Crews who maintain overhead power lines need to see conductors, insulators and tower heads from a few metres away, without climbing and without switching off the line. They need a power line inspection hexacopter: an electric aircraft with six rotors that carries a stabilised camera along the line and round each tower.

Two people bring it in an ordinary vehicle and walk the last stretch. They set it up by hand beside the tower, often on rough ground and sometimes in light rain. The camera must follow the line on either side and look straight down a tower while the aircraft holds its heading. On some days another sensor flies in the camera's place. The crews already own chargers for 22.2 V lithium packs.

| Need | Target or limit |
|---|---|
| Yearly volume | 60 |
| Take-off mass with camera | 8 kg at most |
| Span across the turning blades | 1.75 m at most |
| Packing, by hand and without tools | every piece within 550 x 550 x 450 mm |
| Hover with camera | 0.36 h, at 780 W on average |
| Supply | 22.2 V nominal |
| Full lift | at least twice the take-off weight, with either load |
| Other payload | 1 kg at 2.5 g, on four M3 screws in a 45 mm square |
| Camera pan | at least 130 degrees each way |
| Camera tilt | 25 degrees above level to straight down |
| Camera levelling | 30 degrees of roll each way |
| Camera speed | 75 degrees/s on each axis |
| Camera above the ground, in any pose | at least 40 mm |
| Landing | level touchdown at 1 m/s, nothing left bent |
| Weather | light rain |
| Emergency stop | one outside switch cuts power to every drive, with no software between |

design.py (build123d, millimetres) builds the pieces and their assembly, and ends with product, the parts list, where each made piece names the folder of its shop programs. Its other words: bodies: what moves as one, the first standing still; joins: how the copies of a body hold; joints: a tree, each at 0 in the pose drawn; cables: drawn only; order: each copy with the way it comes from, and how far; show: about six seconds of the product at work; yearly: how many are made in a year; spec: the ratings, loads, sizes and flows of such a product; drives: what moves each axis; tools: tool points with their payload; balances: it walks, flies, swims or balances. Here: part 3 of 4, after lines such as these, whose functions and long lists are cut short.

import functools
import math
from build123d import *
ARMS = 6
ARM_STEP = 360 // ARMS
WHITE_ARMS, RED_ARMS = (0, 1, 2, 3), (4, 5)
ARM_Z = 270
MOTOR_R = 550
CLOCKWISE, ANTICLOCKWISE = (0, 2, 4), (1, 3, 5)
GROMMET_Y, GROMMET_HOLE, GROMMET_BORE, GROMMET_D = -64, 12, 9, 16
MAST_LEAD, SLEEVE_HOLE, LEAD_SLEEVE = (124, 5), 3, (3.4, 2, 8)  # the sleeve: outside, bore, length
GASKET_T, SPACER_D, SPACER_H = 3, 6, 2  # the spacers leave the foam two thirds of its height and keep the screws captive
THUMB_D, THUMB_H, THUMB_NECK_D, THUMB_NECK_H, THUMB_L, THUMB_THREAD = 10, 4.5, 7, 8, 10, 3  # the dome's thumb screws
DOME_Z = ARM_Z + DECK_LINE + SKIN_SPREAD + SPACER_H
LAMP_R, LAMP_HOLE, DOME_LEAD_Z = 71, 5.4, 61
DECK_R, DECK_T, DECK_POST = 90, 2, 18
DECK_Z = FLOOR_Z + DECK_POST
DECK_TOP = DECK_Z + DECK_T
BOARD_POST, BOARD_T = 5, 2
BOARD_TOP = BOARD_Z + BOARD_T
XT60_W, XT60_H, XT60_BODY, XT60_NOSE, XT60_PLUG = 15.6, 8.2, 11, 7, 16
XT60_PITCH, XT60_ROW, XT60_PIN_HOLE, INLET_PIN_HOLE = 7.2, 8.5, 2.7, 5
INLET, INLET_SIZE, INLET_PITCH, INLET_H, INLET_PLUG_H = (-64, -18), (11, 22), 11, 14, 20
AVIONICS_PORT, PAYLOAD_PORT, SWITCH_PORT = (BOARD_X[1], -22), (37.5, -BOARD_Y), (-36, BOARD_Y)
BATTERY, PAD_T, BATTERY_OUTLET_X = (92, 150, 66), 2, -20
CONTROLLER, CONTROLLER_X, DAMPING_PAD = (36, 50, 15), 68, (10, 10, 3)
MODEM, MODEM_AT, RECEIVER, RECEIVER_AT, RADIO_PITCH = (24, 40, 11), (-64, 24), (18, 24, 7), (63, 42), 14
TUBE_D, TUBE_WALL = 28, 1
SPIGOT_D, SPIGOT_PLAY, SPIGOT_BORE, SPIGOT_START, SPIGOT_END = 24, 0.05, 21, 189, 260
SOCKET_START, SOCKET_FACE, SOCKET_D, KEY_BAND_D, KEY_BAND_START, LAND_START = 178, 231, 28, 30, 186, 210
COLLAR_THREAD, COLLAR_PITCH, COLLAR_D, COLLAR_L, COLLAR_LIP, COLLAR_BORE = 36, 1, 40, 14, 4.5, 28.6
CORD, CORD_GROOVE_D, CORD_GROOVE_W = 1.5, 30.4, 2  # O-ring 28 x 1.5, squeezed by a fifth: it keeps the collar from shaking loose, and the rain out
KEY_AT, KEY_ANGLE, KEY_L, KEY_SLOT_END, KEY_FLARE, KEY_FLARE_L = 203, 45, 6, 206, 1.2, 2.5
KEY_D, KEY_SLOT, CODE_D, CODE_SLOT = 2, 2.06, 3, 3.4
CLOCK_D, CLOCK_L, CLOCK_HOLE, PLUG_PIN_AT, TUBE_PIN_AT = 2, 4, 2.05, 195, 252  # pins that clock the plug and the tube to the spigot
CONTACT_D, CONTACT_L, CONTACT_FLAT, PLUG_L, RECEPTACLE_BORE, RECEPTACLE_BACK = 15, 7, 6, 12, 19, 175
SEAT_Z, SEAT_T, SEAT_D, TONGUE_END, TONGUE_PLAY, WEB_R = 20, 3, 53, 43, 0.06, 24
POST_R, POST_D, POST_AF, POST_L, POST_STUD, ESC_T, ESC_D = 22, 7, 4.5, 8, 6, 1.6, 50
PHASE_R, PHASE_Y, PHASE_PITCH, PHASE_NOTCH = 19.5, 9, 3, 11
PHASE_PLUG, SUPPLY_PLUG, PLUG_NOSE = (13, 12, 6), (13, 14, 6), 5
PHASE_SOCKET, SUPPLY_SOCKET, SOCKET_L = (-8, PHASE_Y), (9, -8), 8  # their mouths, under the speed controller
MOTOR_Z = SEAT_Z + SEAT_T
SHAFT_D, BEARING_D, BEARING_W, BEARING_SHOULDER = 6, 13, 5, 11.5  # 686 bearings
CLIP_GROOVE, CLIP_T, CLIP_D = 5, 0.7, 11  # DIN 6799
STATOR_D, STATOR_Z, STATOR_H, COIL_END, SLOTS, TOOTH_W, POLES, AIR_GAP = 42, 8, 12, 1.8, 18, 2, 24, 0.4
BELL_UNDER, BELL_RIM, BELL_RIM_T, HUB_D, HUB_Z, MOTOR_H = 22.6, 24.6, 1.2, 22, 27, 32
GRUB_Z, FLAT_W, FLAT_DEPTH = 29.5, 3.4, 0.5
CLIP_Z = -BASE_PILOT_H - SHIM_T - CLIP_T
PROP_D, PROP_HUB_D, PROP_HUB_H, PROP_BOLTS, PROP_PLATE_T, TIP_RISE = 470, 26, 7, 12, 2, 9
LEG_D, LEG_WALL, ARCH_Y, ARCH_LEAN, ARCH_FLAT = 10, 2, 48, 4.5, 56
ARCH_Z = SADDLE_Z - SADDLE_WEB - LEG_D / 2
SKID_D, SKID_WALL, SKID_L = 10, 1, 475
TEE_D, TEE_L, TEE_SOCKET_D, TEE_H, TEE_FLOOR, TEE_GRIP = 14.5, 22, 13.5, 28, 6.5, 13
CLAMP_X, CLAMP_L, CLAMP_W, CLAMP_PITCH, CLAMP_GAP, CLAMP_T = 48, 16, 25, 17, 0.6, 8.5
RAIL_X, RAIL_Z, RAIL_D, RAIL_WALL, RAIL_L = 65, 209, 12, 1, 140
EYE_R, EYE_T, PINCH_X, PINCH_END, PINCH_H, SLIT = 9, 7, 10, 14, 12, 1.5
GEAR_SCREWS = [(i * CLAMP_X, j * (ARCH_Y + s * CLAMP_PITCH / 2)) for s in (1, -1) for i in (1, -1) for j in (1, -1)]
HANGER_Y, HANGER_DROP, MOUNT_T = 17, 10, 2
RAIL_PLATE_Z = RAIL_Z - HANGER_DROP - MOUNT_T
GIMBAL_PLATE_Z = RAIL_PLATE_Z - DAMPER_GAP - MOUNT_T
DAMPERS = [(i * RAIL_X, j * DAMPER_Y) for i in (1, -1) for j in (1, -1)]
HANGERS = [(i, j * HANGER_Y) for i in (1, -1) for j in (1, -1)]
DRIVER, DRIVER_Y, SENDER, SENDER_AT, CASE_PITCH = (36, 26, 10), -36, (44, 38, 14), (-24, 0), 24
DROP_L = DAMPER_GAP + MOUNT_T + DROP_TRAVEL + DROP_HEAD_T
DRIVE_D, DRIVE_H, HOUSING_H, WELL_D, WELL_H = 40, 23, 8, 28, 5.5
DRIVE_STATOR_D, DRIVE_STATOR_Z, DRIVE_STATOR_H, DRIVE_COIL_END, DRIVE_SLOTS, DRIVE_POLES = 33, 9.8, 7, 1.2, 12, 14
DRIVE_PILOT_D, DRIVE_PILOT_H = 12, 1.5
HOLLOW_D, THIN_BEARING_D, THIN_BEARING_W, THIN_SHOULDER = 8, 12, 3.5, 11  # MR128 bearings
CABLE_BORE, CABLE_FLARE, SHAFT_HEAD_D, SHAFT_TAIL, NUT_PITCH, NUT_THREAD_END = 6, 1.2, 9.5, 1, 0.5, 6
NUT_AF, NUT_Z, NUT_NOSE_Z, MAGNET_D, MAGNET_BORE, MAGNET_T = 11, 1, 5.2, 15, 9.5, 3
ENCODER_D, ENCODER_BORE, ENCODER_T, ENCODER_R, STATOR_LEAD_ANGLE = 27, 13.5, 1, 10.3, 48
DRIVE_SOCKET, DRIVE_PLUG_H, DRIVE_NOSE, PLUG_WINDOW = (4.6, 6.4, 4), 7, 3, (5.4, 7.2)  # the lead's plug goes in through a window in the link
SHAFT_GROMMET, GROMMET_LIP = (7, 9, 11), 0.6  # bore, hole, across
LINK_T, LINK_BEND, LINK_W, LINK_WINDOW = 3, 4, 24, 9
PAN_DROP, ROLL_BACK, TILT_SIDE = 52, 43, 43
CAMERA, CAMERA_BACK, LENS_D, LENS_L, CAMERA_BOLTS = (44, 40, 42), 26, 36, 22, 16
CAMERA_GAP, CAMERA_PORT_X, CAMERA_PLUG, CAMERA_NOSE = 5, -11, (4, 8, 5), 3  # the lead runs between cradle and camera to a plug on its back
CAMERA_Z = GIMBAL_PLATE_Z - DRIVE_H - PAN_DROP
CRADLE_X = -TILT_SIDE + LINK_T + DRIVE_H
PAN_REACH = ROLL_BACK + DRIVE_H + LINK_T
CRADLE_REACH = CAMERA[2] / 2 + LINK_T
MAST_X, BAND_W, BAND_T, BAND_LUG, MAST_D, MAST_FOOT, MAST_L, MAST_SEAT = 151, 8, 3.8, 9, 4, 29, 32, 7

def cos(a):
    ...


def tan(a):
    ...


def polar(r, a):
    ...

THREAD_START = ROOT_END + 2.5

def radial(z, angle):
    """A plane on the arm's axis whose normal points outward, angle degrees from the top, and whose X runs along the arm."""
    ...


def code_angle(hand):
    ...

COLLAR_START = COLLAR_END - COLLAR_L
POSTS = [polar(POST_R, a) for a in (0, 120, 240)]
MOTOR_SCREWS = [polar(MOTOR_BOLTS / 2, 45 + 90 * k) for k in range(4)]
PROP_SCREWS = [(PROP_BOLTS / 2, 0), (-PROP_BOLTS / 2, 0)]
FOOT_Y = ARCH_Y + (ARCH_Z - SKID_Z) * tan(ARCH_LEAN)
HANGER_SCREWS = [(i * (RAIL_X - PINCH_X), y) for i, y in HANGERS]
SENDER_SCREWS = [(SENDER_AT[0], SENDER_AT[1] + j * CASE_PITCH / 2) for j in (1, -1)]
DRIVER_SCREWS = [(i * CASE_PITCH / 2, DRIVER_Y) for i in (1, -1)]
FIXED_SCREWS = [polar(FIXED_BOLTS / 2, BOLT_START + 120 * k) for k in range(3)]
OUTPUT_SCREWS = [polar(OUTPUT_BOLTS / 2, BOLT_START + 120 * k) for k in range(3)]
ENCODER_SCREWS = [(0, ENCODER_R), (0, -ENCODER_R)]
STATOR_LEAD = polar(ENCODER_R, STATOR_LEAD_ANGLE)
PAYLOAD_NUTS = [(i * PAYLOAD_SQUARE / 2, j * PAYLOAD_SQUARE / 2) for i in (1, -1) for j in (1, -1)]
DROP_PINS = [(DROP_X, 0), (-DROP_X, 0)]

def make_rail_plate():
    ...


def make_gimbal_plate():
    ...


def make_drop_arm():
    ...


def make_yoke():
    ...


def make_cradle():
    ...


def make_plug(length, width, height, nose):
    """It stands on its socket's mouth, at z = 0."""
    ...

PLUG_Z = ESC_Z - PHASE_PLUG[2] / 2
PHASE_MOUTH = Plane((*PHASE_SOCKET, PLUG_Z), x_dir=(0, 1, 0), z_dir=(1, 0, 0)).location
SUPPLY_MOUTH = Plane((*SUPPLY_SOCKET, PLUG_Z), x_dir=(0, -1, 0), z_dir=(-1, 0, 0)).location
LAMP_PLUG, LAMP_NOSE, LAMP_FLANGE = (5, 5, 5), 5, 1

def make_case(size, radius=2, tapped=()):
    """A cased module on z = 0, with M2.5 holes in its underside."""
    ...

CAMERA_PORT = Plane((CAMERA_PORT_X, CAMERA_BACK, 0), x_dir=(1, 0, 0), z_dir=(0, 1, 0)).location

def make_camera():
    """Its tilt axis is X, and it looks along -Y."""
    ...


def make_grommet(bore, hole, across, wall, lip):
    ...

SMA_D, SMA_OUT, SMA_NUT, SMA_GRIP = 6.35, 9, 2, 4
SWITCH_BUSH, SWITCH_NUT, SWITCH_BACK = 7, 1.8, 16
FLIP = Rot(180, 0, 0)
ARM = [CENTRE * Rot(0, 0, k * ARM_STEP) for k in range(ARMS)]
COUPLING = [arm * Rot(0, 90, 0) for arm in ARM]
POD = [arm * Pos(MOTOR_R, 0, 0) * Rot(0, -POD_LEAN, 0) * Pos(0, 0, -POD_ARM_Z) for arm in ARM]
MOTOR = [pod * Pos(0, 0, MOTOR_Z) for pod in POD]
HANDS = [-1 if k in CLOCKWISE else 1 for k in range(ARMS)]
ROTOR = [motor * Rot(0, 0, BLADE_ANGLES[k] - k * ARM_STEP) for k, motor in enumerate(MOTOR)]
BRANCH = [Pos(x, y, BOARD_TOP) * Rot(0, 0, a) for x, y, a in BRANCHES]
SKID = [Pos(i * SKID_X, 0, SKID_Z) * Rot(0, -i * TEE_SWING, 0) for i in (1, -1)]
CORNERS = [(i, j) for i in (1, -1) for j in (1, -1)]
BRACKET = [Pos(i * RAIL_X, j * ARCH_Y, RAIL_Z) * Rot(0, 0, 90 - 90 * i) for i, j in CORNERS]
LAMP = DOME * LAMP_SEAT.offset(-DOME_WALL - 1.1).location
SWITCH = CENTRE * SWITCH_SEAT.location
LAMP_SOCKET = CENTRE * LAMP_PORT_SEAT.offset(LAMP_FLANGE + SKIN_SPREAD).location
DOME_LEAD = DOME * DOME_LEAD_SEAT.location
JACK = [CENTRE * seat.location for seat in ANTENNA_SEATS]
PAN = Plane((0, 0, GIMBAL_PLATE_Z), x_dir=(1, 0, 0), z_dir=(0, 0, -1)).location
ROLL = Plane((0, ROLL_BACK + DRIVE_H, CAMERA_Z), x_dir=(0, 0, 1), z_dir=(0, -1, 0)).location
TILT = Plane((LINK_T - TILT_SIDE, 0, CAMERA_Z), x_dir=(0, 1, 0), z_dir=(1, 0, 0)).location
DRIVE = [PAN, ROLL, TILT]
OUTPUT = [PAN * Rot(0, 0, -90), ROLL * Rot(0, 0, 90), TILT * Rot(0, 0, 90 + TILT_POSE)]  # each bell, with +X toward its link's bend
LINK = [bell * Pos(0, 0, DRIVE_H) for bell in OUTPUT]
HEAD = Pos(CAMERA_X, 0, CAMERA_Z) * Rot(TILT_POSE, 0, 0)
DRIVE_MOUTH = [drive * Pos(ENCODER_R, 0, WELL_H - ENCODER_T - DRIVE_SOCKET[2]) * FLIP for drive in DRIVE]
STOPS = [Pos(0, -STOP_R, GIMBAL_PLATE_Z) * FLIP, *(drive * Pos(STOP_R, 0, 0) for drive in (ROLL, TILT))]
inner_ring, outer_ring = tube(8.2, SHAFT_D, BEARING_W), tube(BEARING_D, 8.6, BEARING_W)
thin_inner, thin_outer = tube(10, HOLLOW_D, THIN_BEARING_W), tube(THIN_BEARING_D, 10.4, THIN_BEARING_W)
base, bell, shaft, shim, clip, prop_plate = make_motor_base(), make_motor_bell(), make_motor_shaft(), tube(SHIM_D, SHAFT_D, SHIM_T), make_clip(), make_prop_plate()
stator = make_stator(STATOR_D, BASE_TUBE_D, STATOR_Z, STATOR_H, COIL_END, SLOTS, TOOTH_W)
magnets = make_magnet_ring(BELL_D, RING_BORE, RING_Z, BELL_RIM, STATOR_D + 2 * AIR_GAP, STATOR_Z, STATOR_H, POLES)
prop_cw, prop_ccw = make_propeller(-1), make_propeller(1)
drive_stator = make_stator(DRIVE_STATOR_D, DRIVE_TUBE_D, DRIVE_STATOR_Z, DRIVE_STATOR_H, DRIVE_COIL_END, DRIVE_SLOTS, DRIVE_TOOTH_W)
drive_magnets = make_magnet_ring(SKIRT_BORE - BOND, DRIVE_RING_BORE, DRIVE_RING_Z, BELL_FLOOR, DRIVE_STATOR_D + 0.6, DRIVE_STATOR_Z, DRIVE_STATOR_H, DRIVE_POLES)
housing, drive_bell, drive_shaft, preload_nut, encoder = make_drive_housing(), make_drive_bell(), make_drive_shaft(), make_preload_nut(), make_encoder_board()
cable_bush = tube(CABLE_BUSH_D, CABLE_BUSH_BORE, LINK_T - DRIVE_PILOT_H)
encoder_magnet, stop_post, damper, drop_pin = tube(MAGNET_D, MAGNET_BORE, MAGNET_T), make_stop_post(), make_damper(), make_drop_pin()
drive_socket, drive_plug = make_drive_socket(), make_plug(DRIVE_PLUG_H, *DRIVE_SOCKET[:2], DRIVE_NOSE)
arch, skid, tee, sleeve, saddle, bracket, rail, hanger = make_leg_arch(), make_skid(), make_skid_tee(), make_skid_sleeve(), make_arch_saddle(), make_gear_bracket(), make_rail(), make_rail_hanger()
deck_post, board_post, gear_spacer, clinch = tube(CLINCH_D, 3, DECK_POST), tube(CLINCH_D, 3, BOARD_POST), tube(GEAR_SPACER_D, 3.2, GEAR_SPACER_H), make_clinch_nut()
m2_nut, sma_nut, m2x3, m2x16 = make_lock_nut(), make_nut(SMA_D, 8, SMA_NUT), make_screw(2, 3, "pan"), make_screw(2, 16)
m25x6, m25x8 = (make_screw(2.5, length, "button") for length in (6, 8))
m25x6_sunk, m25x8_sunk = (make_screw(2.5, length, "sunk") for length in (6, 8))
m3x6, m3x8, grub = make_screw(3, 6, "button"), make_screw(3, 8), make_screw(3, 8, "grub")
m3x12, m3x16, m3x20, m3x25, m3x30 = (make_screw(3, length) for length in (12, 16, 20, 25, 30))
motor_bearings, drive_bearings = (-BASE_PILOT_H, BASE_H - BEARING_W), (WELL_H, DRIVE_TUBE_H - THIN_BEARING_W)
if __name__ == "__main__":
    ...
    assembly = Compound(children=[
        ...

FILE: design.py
        *[place * Pos(x, y, -SEAT_T) * FLIP * m3x8 for place in MOTOR for x, y in MOTOR_SCREWS],  # Motor screw
        *[place * stator for place in MOTOR],  # Stator
        *[place * Pos(0, 0, z) * outer_ring for place in MOTOR for z in motor_bearings],  # Motor bearing outer
        *[place * Pos(0, 0, z) * inner_ring for place in ROTOR for z in motor_bearings],  # Motor bearing inner
        *[place * shaft for place in ROTOR],  # Motor shaft
        *[place * bell for place in ROTOR],  # Motor bell
        *[place * magnets for place in ROTOR],  # Magnet ring
        *[place * Pos(0, SHAFT_D / 2 - FLAT_DEPTH + 8, GRUB_Z) * Rot(-90, 0, 0) * grub for place in ROTOR],  # Grub screw
        *[place * Pos(0, 0, CLIP_Z + CLIP_T) * shim for place in ROTOR],  # Shim
        *[place * Pos(0, 0, CLIP_Z) * clip for place in ROTOR],  # Shaft clip
        *[ROTOR[k] * Pos(0, 0, MOTOR_H) * prop_cw for k in CLOCKWISE],  # Propeller CW
        *[ROTOR[k] * Pos(0, 0, MOTOR_H) * prop_ccw for k in ANTICLOCKWISE],  # Propeller CCW
        *[place * Pos(0, 0, MOTOR_H + PROP_HUB_H) * prop_plate for place in ROTOR],  # Prop plate
        *[place * Pos(x, y, MOTOR_H + PROP_HUB_H + PROP_PLATE_T) * m3x16 for place in ROTOR for x, y in PROP_SCREWS],  # Prop screw
        *[Pos(0, j * ARCH_Y, ARCH_Z) * Rot(j * ARCH_LEAN, 0, 0) * arch for j in (1, -1)],  # Leg arch
        *[Pos(i * CLAMP_X, j * ARCH_Y, ARCH_Z) * saddle for i, j in CORNERS],  # Arch saddle
        *[place * bracket for place in BRACKET],  # Gear bracket
        *[Pos(x, y, ARCH_Z - CLAMP_T) * FLIP * m3x25 for x, y in GEAR_SCREWS],  # Gear screw
        *[place * Pos(PINCH_X, 0, -PINCH_H / 2) * FLIP * m3x12 for place in BRACKET],  # Pinch screw
        *[place * skid for place in SKID],  # Skid
        *[place * Pos(0, j * FOOT_Y, 0) * Rot(0, 0, 90 - 90 * j) * tee for place in SKID for j in (1, -1)],  # Skid tee
        *[place * Pos(i * TEE_GRIP / 2, j * FOOT_Y, 0) * Rot(0, 90 * i, 0) * m2x16 for i, place in zip((1, -1), SKID) for j in (1, -1)],  # Tee screw
        *[place * Pos(-i * TEE_GRIP / 2, j * FOOT_Y, 0) * Rot(0, -90 * i, 0) * m2_nut for i, place in zip((1, -1), SKID) for j in (1, -1)],  # Tee nut
        *[place * Pos(0, j * SKID_L / 2, 0) * Rot(-90 * j, 0, 0) * sleeve for place in SKID for j in (1, -1)],  # Skid sleeve
        *[Pos(i * RAIL_X, RAIL_L / 2, RAIL_Z) * Rot(90, 0, 0) * rail for i in (1, -1)],  # Rail
        *[Pos(i * RAIL_X, y, RAIL_Z) * Rot(0, 0, 90 + 90 * i) * hanger for i, y in HANGERS],  # Rail hanger
        *[Pos(x, y, RAIL_PLATE_Z) * FLIP * m3x20 for x, y in HANGER_SCREWS],  # Hanger screw
        Pos(0, 0, RAIL_PLATE_Z) * make_rail_plate(),  # Rail plate-1
        *[Pos(x, y, RAIL_PLATE_Z + MOUNT_T) * clinch for x, y in (*PAYLOAD_NUTS, *DROP_PINS)],  # Payload nut
        Pos(*SENDER_AT, RAIL_PLATE_Z + MOUNT_T) * make_case(SENDER, 3, [(0, j * CASE_PITCH / 2) for j in (1, -1)]),  # Video transmitter-1
        *[Pos(x, y, RAIL_PLATE_Z) * FLIP * m25x6 for x, y in SENDER_SCREWS],  # Transmitter screw
        *[Pos(x, y, GIMBAL_PLATE_Z + MOUNT_T) * damper for x, y in DAMPERS],  # Damper
        *[Pos(x, y, RAIL_PLATE_Z - DROP_L) * drop_pin for x, y in DROP_PINS],  # Drop pin
        *[Pos(x, y, RAIL_PLATE_Z - DROP_L) * FLIP * m3x30 for x, y in DROP_PINS],  # Drop screw
        Pos(0, 0, GIMBAL_PLATE_Z) * make_gimbal_plate(),  # Gimbal plate-1
        Pos(0, DRIVER_Y, GIMBAL_PLATE_Z + MOUNT_T) * make_case(DRIVER, 2, [(x, 0) for x, y in DRIVER_SCREWS]),  # Gimbal controller-1
        *[Pos(x, y, GIMBAL_PLATE_Z) * FLIP * m25x6 for x, y in DRIVER_SCREWS],  # Controller screw

        *[place * housing for place in DRIVE],  # Drive housing
        *[PAN * Pos(x, y, -MOUNT_T) * FLIP * m25x8 for x, y in FIXED_SCREWS],  # Pan screw
        *[place * Pos(x, y, -LINK_T) * FLIP * m25x8_sunk for place in (ROLL, TILT) for x, y in FIXED_SCREWS],  # Housing screw
        PAN * Pos(0, 0, -MOUNT_T) * make_grommet(*SHAFT_GROMMET, MOUNT_T, GROMMET_LIP),  # Plate eye-1
        *[place * Pos(0, 0, -LINK_T) * make_grommet(*SHAFT_GROMMET, LINK_T, GROMMET_LIP) for place in (ROLL, TILT)],  # Link eye
        *[place * drive_stator for place in DRIVE],  # Drive stator
        *[place * Pos(0, 0, z) * thin_outer for place in DRIVE for z in drive_bearings],  # Drive bearing outer
        *[place * Pos(0, 0, z) * thin_inner for place in OUTPUT for z in drive_bearings],  # Drive bearing inner
        *[place * Pos(0, 0, WELL_H) * FLIP * encoder for place in DRIVE],  # Encoder board
        *[place * Pos(x, y, WELL_H - ENCODER_T) * FLIP * m2x3 for place in DRIVE for x, y in ENCODER_SCREWS],  # Encoder screw
        *[place * drive_socket for place in DRIVE_MOUTH],  # Drive socket
        *[place * drive_plug for place in DRIVE_MOUTH],  # Drive plug
        *[place * drive_bell for place in OUTPUT],  # Drive bell
        *[place * drive_magnets for place in OUTPUT],  # Drive magnet ring
        *[place * drive_shaft for place in OUTPUT],  # Drive shaft
        *[place * preload_nut for place in OUTPUT],  # Preload nut
        *[place * Pos(0, 0, NUT_Z) * encoder_magnet for place in OUTPUT],  # Encoder magnet
        *[place * Pos(x, y, LINK_T) * m25x6_sunk for place in LINK for x, y in OUTPUT_SCREWS],  # Link screw
        *[place * Pos(0, 0, DRIVE_PILOT_H) * cable_bush for place in LINK],  # Cable bush
        *[place * stop_post for place in STOPS],  # Stop post
        *[place * Pos(0, 0, -sheet) * FLIP * m25x6_sunk for place, sheet in zip(STOPS, (MOUNT_T, LINK_T, LINK_T))],  # Stop screw
        LINK[0] * make_drop_arm(),  # Drop arm-1
        LINK[1] * make_yoke(),  # Yoke-1
        LINK[2] * make_cradle(),  # Cradle-1
        HEAD * make_camera(),  # Camera-1
        HEAD * CAMERA_PORT * make_plug(*CAMERA_PLUG, CAMERA_NOSE),  # Camera plug-1
        *[HEAD * Pos(i * CAMERA_BOLTS / 2, 0, CRADLE_REACH) * m25x8 for i in (1, -1)],  # Camera screw
    ])

# ---------------------------------------------------------------- wiring

# Rails
#   22.2 V (19.8 to 25.2), 142 A at most: battery, 8 AWG leads, anti-spark plug of 150 A, then on the power board the current shunts, four switching transistors and the planes to six XT60 branches.
#   Each branch, behind a 30 A fuse, 23 A at most, since the 40 A speed controller limits the motor's current to that at any voltage of the pack:
#     a 14 AWG pair to the arm's receptacle, and on from its plug to the speed controller's supply plug; three sleeved 16 AWG phases from the stator to the phase plug.
#   22.2 V, 2.8 A at most, behind a 5 A fuse and over two contacts a pole: the gimbal controller, which pulses it down to 12 V, 1.5 A for each of its three motors,
#     or to 14 V, 1.75 A for the peak of one while the others are at their rated torque.
#   5 V, twice 1 A: two regulators on the power board, each behind a 3 A fuse, through the avionics lead (with the current and voltage signals) to the flight controller,
#     which feeds the satellite receiver, the telemetry radio, the command receiver and the status lamp through their own leads.
#   12 V, 0.7 of 2 A: the third regulator, behind its own 3 A fuse, through the payload leads to the video transmitter and, by way of the gimbal controller, the camera.
# Signals
#   Flight controller to each speed controller: a twisted pair through the arm's connector. The motors have no encoders and no brakes.
#   Gimbal controller to each gimbal drive: one lead with three 26 AWG phases and six 32 AWG cores for the encoder's 3.3 V and SPI, to the socket on its encoder board; the stator's leads end on that board.
#   Gimbal controller to the camera: supply, gyro and video, through all three hollow shafts; the video goes on to the transmitter.
#   The gimbal's leads go through the shafts with their contacts crimped on, and these are then clicked into the plugs.
#   Each radio has a coaxial lead to its aerial outside. The lamp's lead runs down the outside, and is unplugged under the belly before the dome comes off.
# Stop: the arming switch holds the transistors' gates by its own lead; off, it cuts the pack from every drive and rail, with no software between. In flight, the radio's kill command blocks the six motor signals.
# The pack's own protection guards the leads up to the fuses. A lead of several cores (supply and return, pairs, coaxial) is one cable here

POWER_WIRE, PHASE_WIRE, SIGNAL_WIRE, BATTERY_WIRE, GIMBAL_WIRE, STATOR_WIRE = 3.4, 3, 1.8, 6.3, 2.4, 1.7
BLACK, RED, GREY, YELLOW = "black rubber", "#c0281e plastic", "grey plastic", "#d9b21c plastic"


def at(place, x=0, y=0, z=0):
    return (place * Pos(x, y, z)).position


def cable(d, finish, *corners):
    """A cable along straight runs with round bends. A corner is a point; a body's name holds for the corners after it."""
    body, points = "frame", []
    for corner in corners:
        if isinstance(corner, str):
            body = corner
        else:
            points.append((body, Vector(corner)))
    ways = [(b[1] - a[1]).normalized() for a, b in zip(points, points[1:])]
    through = [(*points[0], ways[0])]
    for (body, point), before, after in zip(points[1:], ways, ways[1:]):
        turn = before.get_angle(after)
        lead = max(3.5 * tan(turn / 2), 0.6) * d
        if turn < 1:
            through.append((body, point, after))
            continue
        middle = point + (after - before).normalized() * 3.5 * d * (1 / cos(turn / 2) - 1)
        through += [(body, point - before * lead, before), *[(body, middle, (before + after).normalized())] * (turn > 40), (body, point + after * lead, after)]
    through.append((*points[-1], ways[-1]))
    return {"d": d, "finish": finish, "through": [[body, [round(v, 3) for v in point], [round(v, 4) for v in way]] for body, point, way in through]}


def round_bay(r, z, start, end):
    """Corners along the body's wall, from one azimuth to another."""
    steps = max(round(abs(end - start) / 22), 1)
    return [(*polar(r, start + (end - start) * k / steps), z) for k in range(steps + 1)]


def arm_wiring(k):
    arm, branch, pod = ARM[k], BRANCH[k], POD[k]
    plug, level, supply = SPIGOT_START + PLUG_L, BOARD_TOP + XT60_H / 2 - ARM_Z, SUPPLY_SOCKET[0] - SUPPLY_PLUG[0]
    wires = []
    for side, finish in ((1, RED), (-1, BLACK)):
        y, pole = side * XT60_PITCH / 2, SUPPLY_SOCKET[1] + side * 2.5 - 1.5
        bend = 6 if k % 3 == 0 else 12.5 + 2 * side * (1 if k % 3 == 1 else -1)
        wires.append(cable(POWER_WIRE, finish, at(branch, XT60_PLUG, y, XT60_H / 2), at(branch, XT60_PLUG + bend, y, XT60_H / 2), *([at(arm, 77, y, level + 0.5), at(arm, 96, y, level + 1.5)] if k % 3 else [at(arm, 120, y + 3.4 * side + 4, -8)] if k else []),
                           at(arm, 150, y, -3), at(arm, RECEPTACLE_BACK, y, -3)))
        wires.append(cable(POWER_WIRE, finish, at(arm, plug, y, -3), at(arm, SPIGOT_END + 10, y, -3), at(arm, 330, y, 8), at(arm, 370, y, -8), at(arm, 410, y, 8), at(arm, MOTOR_R - 100, y / 2, -8),  # slack for the plug
                           at(pod, -36, y / 2 - 1.6, 15), at(pod, supply - 8, pole, PLUG_Z), at(pod, supply, pole, PLUG_Z)))
    wires.append(cable(SIGNAL_WIRE, GREY, at(arm, plug, 4, 4), at(arm, SPIGOT_END + 10, 8, 2), at(arm, 410, 9, -2), at(arm, MOTOR_R - 100, 6, -7), at(pod, -36, 3.6, 15), at(pod, supply - 6, SUPPLY_SOCKET[1] + 5, PLUG_Z), at(pod, supply, SUPPLY_SOCKET[1] + 5, PLUG_Z)))
    for j, finish in zip((-1, 0, 1), (RED, YELLOW, BLACK)):
        y = PHASE_Y + j * PHASE_PITCH
        x = math.sqrt(PHASE_R ** 2 - y ** 2)
        wires.append(cable(PHASE_WIRE, finish, at(pod, x, y, MOTOR_Z + STATOR_Z - COIL_END), at(pod, x, y, PLUG_Z), at(pod, PHASE_SOCKET[0] + PHASE_PLUG[0] - 0.5, y, PLUG_Z)))
    return wires


PORT_Z = DECK_TOP + DAMPING_PAD[2] + 11  # the flight controller's sockets
PORT_X, PORT_Y, BAY_R = CONTROLLER_X + CONTROLLER[0] / 2, CONTROLLER[1] / 2, 103  # leads round the bay pass through the spars' first windows


def throttle_lead(k):
    """From the flight controller, round the battery, into an arm's receptacle."""
    side, azimuth, z = (1 if k < 3 else -1), (k * ARM_STEP if k < 3 else k * ARM_STEP - 360), PORT_Z - 2 * (k in (2, 4)) - 4 * (k == 3)
    x, y = CONTROLLER_X + 14 - 3 * min(k, ARMS - k), 4 if k == 0 else -4 * side
    start = [(PORT_X, 9, z), (PORT_X + 20, 9, z)] if k == 0 else [(x, side * PORT_Y, z), (x, side * 50, z), *round_bay(BAY_R, z, side * 48, azimuth - side * 10)[:1 if k in (1, 5) else None]]
    return cable(SIGNAL_WIRE, GREY, *start, at(ARM[k], 135, y, 4), at(ARM[k], RECEPTACLE_BACK, y, 4))


def gimbal_lead(side, axis):
    """From the gimbal controller through the hollow shafts, to the roll (1) or tilt (2) drive, or to the camera (3). side: its place among the three."""
    x, y, wide = 1.3 * side, -0.75 if side else 1.5, 2.6 * side
    top, under, behind, low = GIMBAL_PLATE_Z + MOUNT_T + 7.5, GIMBAL_PLATE_Z - DRIVE_H - LINK_T - 3.3, PAN_REACH + 5.5, DRIVE_PLUG_H - 1.7
    corners = [(5 * side, DRIVER_Y + DRIVER[1] / 2, top), (x, y, top + 1.5 * (not side)), (x, y, GIMBAL_PLATE_Z - 2), "pan", (x, y, under - 2 * abs(side)), (wide, 30, under)]
    if axis == 1:
        plug = at(DRIVE_MOUTH[1], DRIVE_SOCKET[0] / 2, 0, low)
        return cable(GIMBAL_WIRE, BLACK, *corners, (0, plug.Y, under), plug)
    ahead, beside, z = ROLL_BACK - LINK_T - 3, -TILT_SIDE - 5.5, CAMERA_Z + x
    corners += [(wide, behind, under), (wide, behind, CAMERA_Z + 16), (x, behind, CAMERA_Z), (x, ROLL_BACK + DRIVE_H - 4, CAMERA_Z), (0.9 * x, ROLL_BACK + 13, CAMERA_Z + 0.9 * x), "roll", (0, ROLL_BACK + 8, z), (0, ahead, z)]
    if axis == 2:
        plug = at(DRIVE_MOUTH[2], DRIVE_SOCKET[0] / 2, 0, low)
        return cable(GIMBAL_WIRE, BLACK, *corners, (plug.X, ahead, z), plug)
    gap, back = -(CAMERA[0] + CAMERA_GAP) / 2 + 0.6, CAMERA_BACK + CAMERA_PLUG[0] / 2
    return cable(GIMBAL_WIRE, GREY, *corners, (beside, ahead, z), (beside, 0, CAMERA_Z), (CRADLE_X - DRIVE_H + 4, 0, CAMERA_Z), "tilt", at(HEAD, gap), at(HEAD, gap, back), at(HEAD, CAMERA_PORT_X - CAMERA_PLUG[1] / 2, back))


def wiring():
    low, driver_z, sender_z = BOARD_TOP + 3, GIMBAL_PLATE_Z + MOUNT_T + 5, RAIL_PLATE_Z + MOUNT_T + 7
    driver_front, sender_front, battery_top = DRIVER_Y - DRIVER[1] / 2, SENDER_AT[1] - SENDER[1] / 2, DECK_TOP + PAD_T + BATTERY[2]
    modem_z, head_z, pan_plug = DECK_TOP + 7, ARM_Z + MAST_FOOT + MAST_L, at(DRIVE_MOUTH[0], DRIVE_SOCKET[0] / 2, 0, DRIVE_PLUG_H - 1.7)
    wires = [wire for k in range(ARMS) for wire in (*arm_wiring(k), throttle_lead(k))]
    wires += [cable(BATTERY_WIRE, finish, (INLET[0], y, BOARD_TOP + INLET_H + INLET_PLUG_H), (INLET[0], y, battery_top + 22.5), (BATTERY_OUTLET_X + 1, y + 4, battery_top + 22.5), (BATTERY_OUTLET_X + 1, y + 4, battery_top))  # the loop lets the plug out
              for y, finish in ((INLET[1] - INLET_PITCH / 2, RED), (INLET[1] + INLET_PITCH / 2, BLACK))]
    wires += [
        cable(2.6, RED, (*AVIONICS_PORT, low), (BAY_R - 2, AVIONICS_PORT[1], low), (BAY_R - 2, -16, PORT_Z - 4), (PORT_X, -16, PORT_Z - 4)),  # avionics supply
        cable(3, RED, (PAYLOAD_PORT[0] - 3, PAYLOAD_PORT[1], low), (PAYLOAD_PORT[0] - 3, -46, low), (20, GROMMET_Y + 2, low + 5), (2, GROMMET_Y + 2, low + 5), (2, GROMMET_Y + 2, driver_z), (2, driver_front, driver_z)),  # gimbal and camera supply
        cable(2.2, RED, (PAYLOAD_PORT[0] + 3, PAYLOAD_PORT[1], low), (PAYLOAD_PORT[0] + 3, -46, low), (22, GROMMET_Y - 1.8, low + 5.5), (1.8, GROMMET_Y - 1.8, low + 5.5), (1.8, GROMMET_Y - 1.8, sender_z - 1), (-12, -46, sender_z), (-12, sender_front, sender_z)),  # transmitter supply
        cable(SIGNAL_WIRE, YELLOW, (CONTROLLER_X - 4, -PORT_Y, PORT_Z), (CONTROLLER_X - 4, -66, PORT_Z + 2), *round_bay(BAY_R + 2, PORT_Z + 2, -56, -74), (-1.8, -BAY_R + 8, PORT_Z + 2), (-1.8, -BAY_R + 8, low + 2), (-1.8, GROMMET_Y - 1.8, low + 2),
              (-1.8, GROMMET_Y - 1.8, driver_z), (-1.8, driver_front, driver_z)),  # gimbal commands
        cable(SIGNAL_WIRE, BLACK, (-20, sender_front, sender_z), (-20, -36, sender_z), (-1.8, GROMMET_Y + 1.8, sender_z + 6), (-1.8, GROMMET_Y + 1.8, low + 6), *round_bay(BAY_R + 4, low + 10, -72, 18), at(JACK[0], 0, 0, -18), at(JACK[0], 0, 0, -10)),  # video aerial
        cable(SIGNAL_WIRE, YELLOW, (-DRIVER[0] / 2, DRIVER_Y, driver_z), (-36, DRIVER_Y, driver_z), (-36, DRIVER_Y, sender_z), (-36, sender_front, sender_z)),  # video
        cable(SIGNAL_WIRE, BLACK, (MODEM_AT[0] - 6, MODEM_AT[1] + MODEM[1] / 2, modem_z), (MODEM_AT[0] - 6, MODEM_AT[1] + MODEM[1] / 2 + 5, modem_z), at(JACK[1], 0, 0, -17), at(JACK[1], 0, 0, -10)),  # telemetry aerial
        cable(SIGNAL_WIRE, GREY, (CONTROLLER_X, PORT_Y, PORT_Z + 2), (CONTROLLER_X, 64, PORT_Z + 2), *round_bay(BAY_R, PORT_Z + 2, 56, 124), (MODEM_AT[0] + 6, 66, modem_z), (MODEM_AT[0] + 6, MODEM_AT[1] + MODEM[1] / 2, modem_z)),  # telemetry
        cable(1.4, GREY, (RECEIVER_AT[0], PORT_Y, PORT_Z), (RECEIVER_AT[0], RECEIVER_AT[1], PORT_Z), (*RECEIVER_AT, DECK_TOP + RECEIVER[2])),  # commands
        cable(1.4, BLACK, (RECEIVER_AT[0], RECEIVER_AT[1] + RECEIVER[1] / 2, modem_z - 2), (RECEIVER_AT[0], 70, modem_z - 2), *round_bay(BAY_R + 4, modem_z, 56, 152), at(JACK[2], 0, 0, -28), at(JACK[2], 0, 0, -10)),  # command aerial
        cable(2, BLACK, (MAST_X - 10, 0, head_z), (MAST_X - 10, 0, head_z - 8), (*MAST_LEAD, head_z - 20), (*MAST_LEAD, PORT_Z + 7), (MAST_LEAD[0] - 16, MAST_LEAD[1], PORT_Z), (PORT_X, MAST_LEAD[1], PORT_Z)),  # satellite receiver
        cable(1.6, GREY, (*SWITCH_PORT, low - 1), (SWITCH_PORT[0], 42, low - 1), (-28, 56, DECK_Z - 1.5), (-8, 80, DECK_Z - 1.5), (0, 88, DECK_Z - 1.5), (0, 88, PORT_Z + 4), at(SWITCH, 0, 0, -SWITCH_BACK)),  # arming switch
        cable(1.4, GREY, (CONTROLLER_X - 10, PORT_Y, PORT_Z + 2), (CONTROLLER_X - 10, 66, PORT_Z + 3.5), *round_bay(BAY_R + 6, PORT_Z + 4, 55, 146), at(LAMP_SOCKET, 0, 0, -20), at(LAMP_SOCKET, 0, 0, -9)),  # status lamp, to its socket
        cable(2, BLACK, at(LAMP, 0, 0, -4), at(LAMP, 0, 0, -10), (-22, 0, DOME_Z + DOME_LEAD_Z - 14), at(DOME_LEAD, 0, 0, -14), at(DOME_LEAD, 0, 0, 8), (-118, 14, DOME_Z + 14), (-131, 36, ARM_Z + 22), (-128, 45, ARM_Z - 8),
              at(LAMP_SOCKET, 0, 16, LAMP_PLUG[0] / 2), at(LAMP_SOCKET, 0, LAMP_PLUG[2] / 2, LAMP_PLUG[0] / 2)),  # status lamp, from the dome to its plug
        cable(GIMBAL_WIRE, BLACK, (DRIVER[0] / 2, DRIVER_Y, driver_z), (28, DRIVER_Y, driver_z), (28, 0, pan_plug.Z), pan_plug),  # pan drive
        gimbal_lead(0, 1), gimbal_lead(-1, 2), gimbal_lead(1, 3),
    ]
    wires += [cable(STATOR_WIRE, RED, body, at(place, *STATOR_LEAD, WELL_H - ENCODER_T), at(place, *STATOR_LEAD, DRIVE_STATOR_Z - DRIVE_COIL_END)) for body, place in zip(("frame", "pan", "roll"), DRIVE)]
    return wires


# ---------------------------------------------------------------- product

def copies(piece, count, group=0):
    """The names of count copies of a piece; with group, those of that arm or drive."""
    return [f"{piece}-{group * count + k + 1}" for k in range(count)]


def of_arm(piece, k):
    """The copy of a piece that comes in two colours or hands, on arm k."""
    kinds = ((f"{piece} CW", CLOCKWISE), (f"{piece} CCW", ANTICLOCKWISE)) if piece in ("Propeller", "Arm spigot") else ((f"White {piece}", WHITE_ARMS), (f"Red {piece}", RED_ARMS))
    return next(f"{name}-{arms.index(k) + 1}" for name, arms in kinds if k in arms)


def way(place, x=0, y=0, z=1):
    return list(at(place, x, y, z) - at(place))


def put(names, direction=None, travel=40, **more):
    return {"put": [names] if isinstance(names, str) else names, **({"from": list(direction), "travel": travel} if direction else {}), **more}


def made(folder, material, finish, **more):
    return {"folder": folder, "material": material, "finish": finish, **more}


def bought(name, finish, material, grams, **more):
    return {"bought": name, "finish": finish, "material": material, "grams": grams, **more}


def thread(d, pitch, start, end, male=False):
    return {"male": male, "d": d, "pitch": pitch, "from": list(start), "to": list(end)}


def case_threads(spots):
    return [thread(2.5, 0.45, (x, y, 0), (x, y, 5.5)) for x, y in spots]


ABOVE, BELOW = (0, 0, 1), (0, 0, -1)
WHITE_PAINT, RED_PAINT, ANODISED, BLACK_PLASTIC = "#f4f3ee paint", "#d2231e paint", "#1b1b1d aluminium", "black plastic"
AL, AL_SHEET, AL_HARD = "aluminium 6061-T6", "aluminium 5052-H32", "aluminium 7075-T6"
ROTOR_MOTOR, GIMBAL_MOTOR = "frameless outrunner motor 4212, 18 slots 24 poles, 340 rpm/V, 22.2 V 500 W", "frameless gimbal motor 3307, 12 slots 14 poles, 12 V 1.5 A"
AXES = ("pan", "roll", "tilt")
CHAIN = ("Gimbal plate-1", "Drop arm-1", "Yoke-1", "Cradle-1")  # each drive stands between two of these
DRIVE_EYES = ("Plate eye-1", "Link eye-1", "Link eye-2")


def rotor_copies(k):
    n = k + 1
    return [f"Motor shaft-{n}", f"Motor bell-{n}", f"Magnet ring-{n}", f"Grub screw-{n}", f"Shim-{n}", f"Shaft clip-{n}", of_arm("Propeller", k), f"Prop plate-{n}", *copies("Prop screw", 2, k), *copies("Motor bearing inner", 2, k)]


def drive_fixed(k):
    n = k + 1
    return [f"Drive housing-{n}", f"Drive stator-{n}", f"Encoder board-{n}", f"Drive socket-{n}", f"Drive plug-{n}", f"Stop post-{n}", f"Stop screw-{n}", DRIVE_EYES[k],
            *copies("Encoder screw", 2, k), *copies("Drive bearing outer", 2, k), *(copies("Housing screw", 3, k - 1) if k else copies("Pan screw", 3))]


def drive_moving(k):
    n = k + 1
    return [f"Drive bell-{n}", f"Drive magnet ring-{n}", f"Drive shaft-{n}", f"Preload nut-{n}", f"Encoder magnet-{n}", f"Cable bush-{n}", *copies("Link screw", 3, k), *copies("Drive bearing inner", 2, k)]


def arm_joins(k):
    n, spigot, arm_tube, top, bottom = k + 1, *(of_arm(piece, k) for piece in ("Arm spigot", "arm tube", "pod top", "pod bottom"))
    socket, spar, ribs = f"Arm socket-{n}", f"Root spar-{n}", copies("Root rib", 2, k)
    return [*[[name, skin, "glue"] for name in (socket, spar, *ribs, f"Seam strap-{n}") for skin in ("Lower skin-1", "Upper skin-1")], *[[rib, socket, "glue"] for rib in ribs],
            *[[spar, other, "glue"] for other in (socket, "Floor plate-1", "Hatch ring-1")],
            [f"Key pin-{n}", socket, "press"], [f"Code pin-{n}", socket, "press"], [f"Arm receptacle-{n}", socket, "glue"],
            [f"Arm plug-{n}", spigot, "glue"], [spigot, arm_tube, "glue"], *[[pin, spigot, "press"] for pin in copies("Clock pin", 2, k)],
            [top, arm_tube, "glue"], [bottom, arm_tube, "glue"], [top, bottom, "glue"], [f"Motor seat-{n}", arm_tube, "glue"], [f"Motor seat-{n}", bottom, "glue"], [f"Collar ring-{n}", f"Arm collar-{n}", "snap"],
            [f"Motor shaft-{n}", f"Motor bell-{n}", "press"],  # the bell is then balanced with its magnets, to grade G2.5
            [f"Stator-{n}", f"Motor base-{n}", "glue"], [f"Magnet ring-{n}", f"Motor bell-{n}", "glue"], [f"Shaft clip-{n}", f"Motor shaft-{n}", "snap"],
            *[[ring, f"Motor base-{n}", "press"] for ring in copies("Motor bearing outer", 2, k)],
            *[[ring, f"Motor shaft-{n}", "press"] for ring in copies("Motor bearing inner", 2, k)],  # a light fit on h6; the balls, the bell and the clip locate the rings
            [f"Branch socket-{n}", "Power board-1", "solder"],  # by pins that aren't drawn
            [f"Branch fuse-{n}", "Power board-1", "solder"],
            [f"Branch plug-{n}", f"Branch socket-{n}", "press"], [f"Phase plug-{n}", f"Speed controller-{n}", "press"], [f"Supply plug-{n}", f"Speed controller-{n}", "press"]]  # plugs are held by their spring contacts, and pulled by hand


def drive_joins(k):
    n = k + 1
    return [[f"Drive stator-{n}", f"Drive housing-{n}", "glue"], [f"Drive magnet ring-{n}", f"Drive bell-{n}", "glue"], [f"Drive shaft-{n}", f"Drive bell-{n}", "press"], [f"Encoder magnet-{n}", f"Preload nut-{n}", "glue"],
            [f"Preload nut-{n}", f"Drive shaft-{n}", "glue"],  # set until the play is gone, and held there by threadlocker
            [f"Cable bush-{n}", CHAIN[n], "press"], [DRIVE_EYES[k], CHAIN[k], "snap"], [f"Drive socket-{n}", f"Encoder board-{n}", "solder"], [f"Drive plug-{n}", f"Drive socket-{n}", "press"],
            *[[ring, f"Drive housing-{n}", "press"] for ring in copies("Drive bearing outer", 2, k)]]


def bearing_steps(kind, k, place):
    outer, inner = copies(f"{kind} bearing outer", 2, k), copies(f"{kind} bearing inner", 2, k)
    return [put([outer[0], inner[0]], way(place, z=-1), 15), put([outer[1], inner[1]], way(place), 15)]


def socket_steps(k):
    n, inward, outward = k + 1, way(ARM[k], -1, 0, 0), way(ARM[k], 1, 0, 0)
    pins = [put(f"{pin}-{n}", way(COUPLING[k] * radial(0, angle).location), 10) for pin, angle in (("Key pin", KEY_ANGLE), ("Code pin", code_angle(HANDS[k])))]
    ribs = [put(rib, way(ARM[k], 0, side, 0), 20) for rib, side in zip(copies("Root rib", 2, k), (1, -1))]
    return [{"group": f"socket {n}", "steps": [put(f"Arm socket-{n}"), *pins, put(f"Arm receptacle-{n}", outward, 60), put(f"Root spar-{n}", inward, 35), *ribs]}, put(f"@socket {n}", ABOVE, 70)]


def arm_steps(k):
    n, up, down, outward, inward = k + 1, way(POD[k]), way(POD[k], z=-1), way(ARM[k], 1, 0, 0), way(ARM[k], -1, 0, 0)
    posts = copies("Pod post", 2 * len(POSTS), k)
    plugs = [put(f"{plug}-{n}", path=[way(POD[k] * mouth, z=PLUG_NOSE + 0.5), way(POD[k], z=-15)]) for plug, mouth in (("Phase plug", PHASE_MOUTH), ("Supply plug", SUPPLY_MOUTH))]
    lower_bearing, upper_bearing = bearing_steps("Motor", k, MOTOR[k])
    return [
        {"group": f"bell {n}", "steps": [put(f"Motor bell-{n}"), put(f"Motor shaft-{n}", down, 20), put(f"Grub screw-{n}", way(ROTOR[k], 0, 1, 0), 25), put(f"Magnet ring-{n}", down)]},
        # As the shaft goes in, a tube through the empty lower seat backs the upper inner ring. The lower bearing follows, pushed on both rings at once, with base and bell each held.
        {"group": f"motor {n}", "steps": [put(f"Motor base-{n}"), upper_bearing, put(f"Stator-{n}", up, 25), put(f"@bell {n}", up), lower_bearing, put(f"Shim-{n}", down, 10), put(f"Shaft clip-{n}", way(ROTOR[k], -1, 0, 0), 25)]},
        {"group": f"collar {n}", "steps": [put(f"Arm collar-{n}"), put(f"Collar ring-{n}", outward, 10)]},
        # The collar goes on over the lead-in, so its ring crosses neither slot nor pin hole; it is slid back from the tube's end while the spigot is bonded.
        {"group": f"arm {n}", "steps": [put(of_arm("arm tube", k)), put(f"@collar {n}", inward, 20), put(of_arm("Arm spigot", k), inward), put(f"Arm plug-{n}", inward, 20), put(copies("Clock pin", 2, k), BELOW, 10),
                                        put(f"Motor seat-{n}", way(POD[k], 1, 0, 0), 20), put(of_arm("pod bottom", k), down, 30), put(of_arm("pod top", k), up, 30), put(f"@motor {n}", up), put(copies("Motor screw", 4, k), down, 30),
                                        put(posts[:3], down, 30), put(f"Speed controller-{n}", down, 25), put(posts[3:], down, 20), *plugs, put(f"Pod cap-{n}", down, 15), put(copies("Cap screw", 3, k), down, 15)]},
        put(f"@arm {n}", outward, 60)]


def drive_steps(k):
    n, front, back = k + 1, way(DRIVE[k]), way(DRIVE[k], z=-1)
    return [
        {"group": f"drive bell {n}", "steps": [put(f"Drive bell-{n}"), put(f"Drive shaft-{n}", front, 30), put(f"Drive magnet ring-{n}", back, 25)]},
        {"group": f"encoder {n}", "steps": [put(f"Encoder board-{n}"), put(f"Drive socket-{n}", back, 10)]},
        {"group": f"drive {n}", "steps": [put(f"Drive housing-{n}"), *bearing_steps("Drive", k, DRIVE[k]), put(f"Drive stator-{n}", front, 15), put(f"@drive bell {n}", front, 30), put(f"Preload nut-{n}", back, 15),
                                          put(f"@encoder {n}", back, 15), put(copies("Encoder screw", 2, k), back, 15), put(f"Encoder magnet-{n}", back, 15)]}]


def gimbal_steps():
    front, back = ([way(place, z=side) for place in DRIVE] for side in (1, -1))
    return [
        *[step for k in range(3) for step in drive_steps(k)],
        {"group": "tilt link", "steps": [put("@drive 3"), put("Cradle-1", front[2], 15), put([*copies("Link screw", 3, 2), "Cable bush-3"], front[2], 15)]},
        {"group": "roll link", "steps": [put("@drive 2"), put("Yoke-1", front[1], 15), put([*copies("Link screw", 3, 1), "Cable bush-2"], front[1], 15), put(DRIVE_EYES[2], back[2], 10),
                                         put("Stop post-3", front[2], 10), put("Stop screw-3", back[2], 15), put("@tilt link", front[2], 60), put([*copies("Housing screw", 3, 1), "Drive plug-3"], back[2], 15)]},
        {"group": "pan link", "steps": [put("@drive 1"), put("Drop arm-1", front[0], 15), put([*copies("Link screw", 3, 0), "Cable bush-1"], front[0], 15), put(DRIVE_EYES[1], back[1], 10),
                                        put("Stop post-2", front[1], 10), put("Stop screw-2", back[1], 15), put("@roll link", front[1], 120), put([*copies("Housing screw", 3, 0), "Drive plug-2"], back[1], 15)]},
        {"group": "gimbal", "steps": [put("Gimbal plate-1"), put("Stop post-1", BELOW, 10), put(["Stop screw-1", DRIVE_EYES[0]], ABOVE, 15), put("Gimbal controller-1", ABOVE, 15), put(copies("Controller screw", 2), BELOW, 15),
                                      put("@pan link", BELOW, 30), put([*copies("Pan screw", 3), "Drive plug-1"], ABOVE, 15), put(copies("Damper", 4), ABOVE, 15)]}]


product = {
    "name": "Power line inspection hexacopter",
    "yearly": 60,
    "balances": True,
    "pieces": {
        "Lower skin": made("lower_skin", "ABS", WHITE_PAINT),
        "Upper skin": made("upper_skin", "ABS", WHITE_PAINT),
        "Dome": made("dome", "ABS", WHITE_PAINT),
        "Vent cap": made("vent_cap", "PA12", BLACK_PLASTIC),
        "Dome gasket": made("dome_gasket", "foam", "light grey plastic"),
        "Hatch ring": made("hatch_ring", AL, "aluminium"),
        "Floor plate": made("floor_plate", AL, "aluminium"),
        "Deck": made("deck", AL, ANODISED),
        "Battery pad": made("battery_pad", "foam", BLACK),
        "Root rib": made("root_rib", "ABS", BLACK_PLASTIC),
        "Root spar": made("root_spar", AL, "aluminium"),
        "Seam strap": made("seam_strap", "ABS", BLACK_PLASTIC),
        "Power board": made("power_board", "FR4", "#1d4fa0 plastic"),
        "Mast clamp": made("mast_clamp", "PA12", WHITE_PAINT),
        "Mast": made("mast", "phenolic laminate", BLACK_PLASTIC),
        "Arm socket": made("arm_socket", AL, ANODISED, threads=[thread(COLLAR_THREAD, COLLAR_PITCH, (0, 0, SOCKET_FACE), (0, 0, THREAD_START), True)]),
        "Arm spigot CW": made("arm_spigot_cw", AL, "aluminium"),
        "Arm spigot CCW": made("arm_spigot_ccw", AL, "aluminium"),
        "Arm collar": made("arm_collar", AL, ANODISED, threads=[thread(COLLAR_THREAD, COLLAR_PITCH, (0, 0, COLLAR_START), (0, 0, SOCKET_FACE + 0.5))]),
        "White arm tube": made("arm_tube", AL, WHITE_PAINT),
        "Red arm tube": made("arm_tube", AL, RED_PAINT),
        "White pod top": made("pod_top", "PC-ABS", WHITE_PAINT),
        "Red pod top": made("pod_top", "PC-ABS", RED_PAINT),
        "White pod bottom": made("pod_bottom", "PC-ABS", WHITE_PAINT),
        "Red pod bottom": made("pod_bottom", "PC-ABS", RED_PAINT),
        "Pod cap": made("pod_cap", "PA12", BLACK_PLASTIC),
        "Motor seat": made("motor_seat", AL, "aluminium"),
        "Motor base": made("motor_base", AL_HARD, ANODISED),
        "Motor bell": made("motor_bell", AL_HARD, ANODISED),
        "Motor shaft": made("motor_shaft", "stainless steel 420", "stainless steel"),
        "Prop plate": made("prop_plate", AL, ANODISED),
        "Leg arch": made("leg_arch", AL_HARD, ANODISED),
        "Skid": made("skid", AL_HARD, ANODISED),
        "Skid tee": made("skid_tee", "PA12", BLACK_PLASTIC),
        "Arch saddle": made("arch_saddle", AL, ANODISED),
        "Gear bracket": made("gear_bracket", AL, ANODISED),
        "Rail": made("rail", AL, ANODISED),
        "Rail hanger": made("rail_hanger", AL, ANODISED),
        "Rail plate": made("rail_plate", AL, ANODISED),
        "Gimbal plate": made("gimbal_plate", AL, ANODISED),
        "Drop pin": made("drop_pin", AL, ANODISED),
        "Drive housing": made("drive_housing", AL, ANODISED),
        "Drive bell": made("drive_bell", AL, ANODISED),
        "Drive shaft": made("drive_shaft", "stainless steel 303", "stainless steel", threads=[thread(HOLLOW_D, NUT_PITCH, (0, 0, SHAFT_TAIL), (0, 0, NUT_THREAD_END), True)]),
        "Preload nut": made("preload_nut", "brass C360", "brass", threads=[thread(HOLLOW_D, NUT_PITCH, (0, 0, NUT_Z), (0, 0, WELL_H))]),
        "Encoder board": made("encoder_board", "FR4", "green plastic"),
        "Stop post": made("stop_post", AL_HARD, ANODISED),
        "Drop arm": made("drop_arm", AL_SHEET, ANODISED),
        "Yoke": made("yoke", AL_SHEET, ANODISED),
        "Cradle": made("cradle", AL_SHEET, ANODISED),
        "Stator": bought(ROTOR_MOTOR, "copper", "electrical steel", 82),
        "Magnet ring": bought(ROTOR_MOTOR, "blackened steel", "steel", 50),
        "Drive stator": bought(GIMBAL_MOTOR, "copper", "electrical steel", 30),
        "Drive magnet ring": bought(GIMBAL_MOTOR, "steel", "steel", 14),
        "Encoder magnet": bought("ring magnet 15 x 9.5 x 3, N48, diametric", "nickel", "neodymium", 2.4),
        "Propeller CW": bought("carbon propeller 18.5 x 6.3, clockwise", "#17171a plastic", "carbon laminate", 34),
        "Propeller CCW": bought("carbon propeller 18.5 x 6.3, anticlockwise", "#17171a plastic", "carbon laminate", 34),
        "Speed controller": bought("round brushless speed controller 6S 40 A with sockets, current limit set to 23 A, coated against damp", "#20304a plastic", "FR4", 26),
        "Phase plug": bought("keyed three-pole motor plug 30 A", YELLOW, "PA6", 2),
        "Supply plug": bought("keyed power and signal plug 2 + 2, 30 A", YELLOW, "PA6", 2),
        "Drive socket": bought("keyed board socket 2 x 5, pitch 1, 2 A", "white plastic", "PA6", 0.2),
        "Drive plug": bought("keyed crimp plug 2 x 5, pitch 1, 2 A, with side outlet", BLACK_PLASTIC, "PA6", 0.3),
        "Camera plug": bought("keyed crimp plug 2 x 6, pitch 1, with side outlet", BLACK_PLASTIC, "PA6", 0.3),
        "Lamp socket": bought("keyed two-pole panel socket", BLACK_PLASTIC, "PA6", 0.6),
        "Lamp plug": bought("keyed two-pole plug with side outlet", BLACK_PLASTIC, "PA6", 0.3),
        "Pod post": bought("hexagon standoff M2.5 x 8, male and female", "aluminium", "aluminium", 0.4, threads=[thread(2.5, 0.45, (0, 0, 0), (0, 0, POST_STUD)), thread(2.5, 0.45, (0, 0, POST_L + POST_STUD), (0, 0, POST_L), True)]),
        "Arm receptacle": bought("keyed round power and signal connector 2 + 2, 30 A: receptacle", BLACK_PLASTIC, "PA6", 7),
        "Arm plug": bought("keyed round power and signal connector 2 + 2, 30 A: plug", BLACK_PLASTIC, "PA6", 7),
        "Branch socket": bought("XT60PW-F board socket 30 A", YELLOW, "PA6", 4),
        "Branch plug": bought("XT60-M plug 30 A", YELLOW, "PA6", 4),
        "Branch fuse": bought("surface-mount fuse 30 A 32 V, 10 x 3.2 x 3.2", "white plastic", "FR4", 0.3),
        "Battery socket": bought("anti-spark battery connector 150 A: board socket", YELLOW, "PA6", 11),
        "Battery plug": bought("anti-spark battery connector 150 A: plug", YELLOW, "PA6", 11),
        "Battery": bought("lithium polymer pack 6S 22.2 V 16 Ah 15C, with protection, balancer and thermistor", "#2c3038 plastic", "lithium polymer", 1950),
        "Battery strap": bought("hook-and-loop battery strap 16 x 400", RED, "webbing", 6, flexible=True),
        "Flight controller": bought("flight controller with gyros, accelerometers and barometer, 5 V 2 W", "#8d9096 plastic", "ABS", 38),
        "Damping pad": bought("self-adhesive damping pad 10 x 10 x 3", BLACK, "foam", 0.2),
        "End pad": bought("self-adhesive foam pad 36 x 14 x 2", BLACK, "foam", 0.2),
        "Telemetry radio": bought("telemetry radio 900 MHz, 5 V 1 W", BLACK_PLASTIC, "ABS", 20, threads=case_threads([(0, j * RADIO_PITCH / 2) for j in (1, -1)])),
        "Command receiver": bought("command receiver 2.4 GHz with aerial socket, 5 V 0.3 W", BLACK_PLASTIC, "ABS", 6, threads=case_threads([(0, j * RADIO_PITCH / 2) for j in (1, -1)])),
        "Video transmitter": bought("video transmitter 1.2 GHz, 12 V 4 W", "#7a2a22 aluminium", "aluminium", 42, threads=case_threads([(0, j * CASE_PITCH / 2) for j in (1, -1)])),

        "Gimbal controller": bought("three-axis gimbal controller with encoder inputs, supply 10 to 26 V, 3 x 1.5 A", BLACK_PLASTIC, "ABS", 16, threads=case_threads([(x, 0) for x, y in DRIVER_SCREWS])),
        "Camera": bought("zoom inspection camera with gyro, 12 V 4 W", "#26262b plastic", "aluminium", 165, threads=[thread(2.5, 0.45, (i * CAMERA_BOLTS / 2, 0, CAMERA[2] / 2), (i * CAMERA_BOLTS / 2, 0, CAMERA[2] / 2 - 7)) for i in (1, -1)]),
        "Satellite receiver": bought("satellite receiver with antenna and compass, 5 V 0.3 W", BLACK_PLASTIC, "ABS", 20),
        "Antenna jack": bought("SMA bulkhead jack", "brass", "brass", 4, threads=[thread(SMA_D, 0.706, (0, 0, SMA_OUT), (0, 0, 0), True)]),
        "Jack nut": bought("SMA nut 1/4-36", "brass", "brass", 0.4, threads=[thread(SMA_D, 0.706, (0, 0, 0), (0, 0, SMA_NUT))]),
        "Video antenna": bought("SMA whip antenna 1.2 GHz with knuckle", BLACK_PLASTIC, "ABS", 16, threads=[thread(SMA_D, 0.706, (0, 0, SMA_OUT - SMA_GRIP), (0, 0, SMA_OUT))]),
        "Telemetry antenna": bought("SMA whip antenna 900 MHz with knuckle", BLACK_PLASTIC, "ABS", 13, threads=[thread(SMA_D, 0.706, (0, 0, SMA_OUT - SMA_GRIP), (0, 0, SMA_OUT))]),
        "Command antenna": bought("SMA sleeve antenna 2.4 GHz with knuckle", BLACK_PLASTIC, "ABS", 7, threads=[thread(SMA_D, 0.706, (0, 0, SMA_OUT - SMA_GRIP), (0, 0, SMA_OUT))]),
        "Damper": bought("gimbal ball damper 16 x 16", BLACK, "silicone", 2),
        "Grommet": bought("grommet 12 x 9", BLACK, "rubber", 0.6),
        "Band liner": bought("self-adhesive rubber strip 8 x 1", "light grey plastic", "rubber", 1.4),
        "Cable bush": bought("rubber bush 12.4 x 9.6 x 1.5", BLACK, "rubber", 0.1),
        "Plate eye": bought("grommet 9 x 7, for 2 mm", BLACK, "rubber", 0.15),
        "Link eye": bought("grommet 9 x 7, for 3 mm", BLACK, "rubber", 0.2),
        "Skid sleeve": bought("skid end cap 10 x 16 x 55", BLACK, "rubber", 6),
        "Lead sleeve": bought("rubber cable sleeve 3.4 x 2 x 8", BLACK, "rubber", 0.06),
        "Dome screw": bought("captive knurled thumb screw M3 x 10", "aluminium", "aluminium", 2, threads=[thread(3, 0.5, (0, 0, -THUMB_L), (0, 0, THUMB_THREAD - THUMB_L), True)]),
        "Dome spacer": bought("threaded captive washer 6 x M3 x 2", "aluminium", "aluminium", 0.12, threads=[thread(3, 0.5, (0, 0, 0), (0, 0, SPACER_H))]),
        "Gear spacer": bought("aluminium spacer 6 x 3.2 x 3", "aluminium", "aluminium", 0.16),
        "Shim": bought("brass shim 6 x 8 x 0.3", "brass", "brass", 0.05),
        "Arming switch": bought("latching push switch M7, 30 V 0.1 A", BLACK_PLASTIC, "PA6", 3, threads=[thread(SWITCH_BUSH, 0.75, (0, 0, 3), (0, 0, 0), True)]),
        "Switch nut": bought("panel nut M7 x 0.75", "nickel", "brass", 0.7, threads=[thread(SWITCH_BUSH, 0.75, (0, 0, 0), (0, 0, SWITCH_NUT))]),
        "Status lamp": {"bought": "LED 5"},
        **{f"Motor bearing {ring}": {"bought": "BEARING 686"} for ring in ("outer", "inner")},
        **{f"Drive bearing {ring}": bought("shielded ball bearing MR128, 8 x 12 x 3.5", "steel", "steel", 0.5) for ring in ("outer", "inner")},
        **{name: {"bought": size} for name, size in {
            "Deck post": f"STANDOFF M3x{DECK_POST}", "Board post": f"STANDOFF M3x{BOARD_POST}", "Gear nut": "CLINCH M3", "Hatch nut": "CLINCH M3", "Payload nut": "CLINCH M3",
            "Key pin": f"ISO2338 {KEY_D}x{KEY_L}", "Code pin": f"ISO2338 {CODE_D}x{KEY_L}", "Clock pin": f"ISO2338 {CLOCK_D}x{CLOCK_L}", "Collar ring": f"ORING {TUBE_D}x{CORD}",
            "Shaft clip": "DIN6799 5", "Band nut": "ISO10511 M2", "Tee nut": "ISO10511 M2", "Board screw": "ISO7380 M3x6", "Deck screw": "ISO7380 M3x6", "Radio screw": "ISO7380 M2.5x6",
            "Band screw": "ISO4762 M2x12", "Motor screw": "ISO4762 M3x8", "Grub screw": "ISO4026 M3x8", "Encoder screw": "ISO7045 M2x3"}.items()},
        **{name: {"bought": size, "finish": "blackened steel"} for name, size in {
            "Cap screw": "ISO10642 M2.5x6", "Drop screw": "ISO4762 M3x30", "Prop screw": "ISO4762 M3x16", "Gear screw": "ISO4762 M3x25", "Pinch screw": "ISO4762 M3x12", "Tee screw": "ISO4762 M2x16", "Hanger screw": "ISO4762 M3x20",
            "Transmitter screw": "ISO7380 M2.5x6", "Controller screw": "ISO7380 M2.5x6", "Pan screw": "ISO7380 M2.5x8", "Housing screw": "ISO10642 M2.5x8", "Link screw": "ISO10642 M2.5x6", "Stop screw": "ISO10642 M2.5x6",
            "Camera screw": "ISO7380 M2.5x8"}.items()},
    },
    "bodies": {
        "frame": ["Lower skin-1", *drive_fixed(0)],
        **{f"rotor {k + 1}": rotor_copies(k) for k in range(ARMS)},
        "pan": ["Drop arm-1", *drive_moving(0), *drive_fixed(1)],
        "roll": ["Yoke-1", *drive_moving(1), *drive_fixed(2)],
        "tilt": ["Cradle-1", "Camera-1", "Camera plug-1", *copies("Camera screw", 2), *drive_moving(2)],
    },
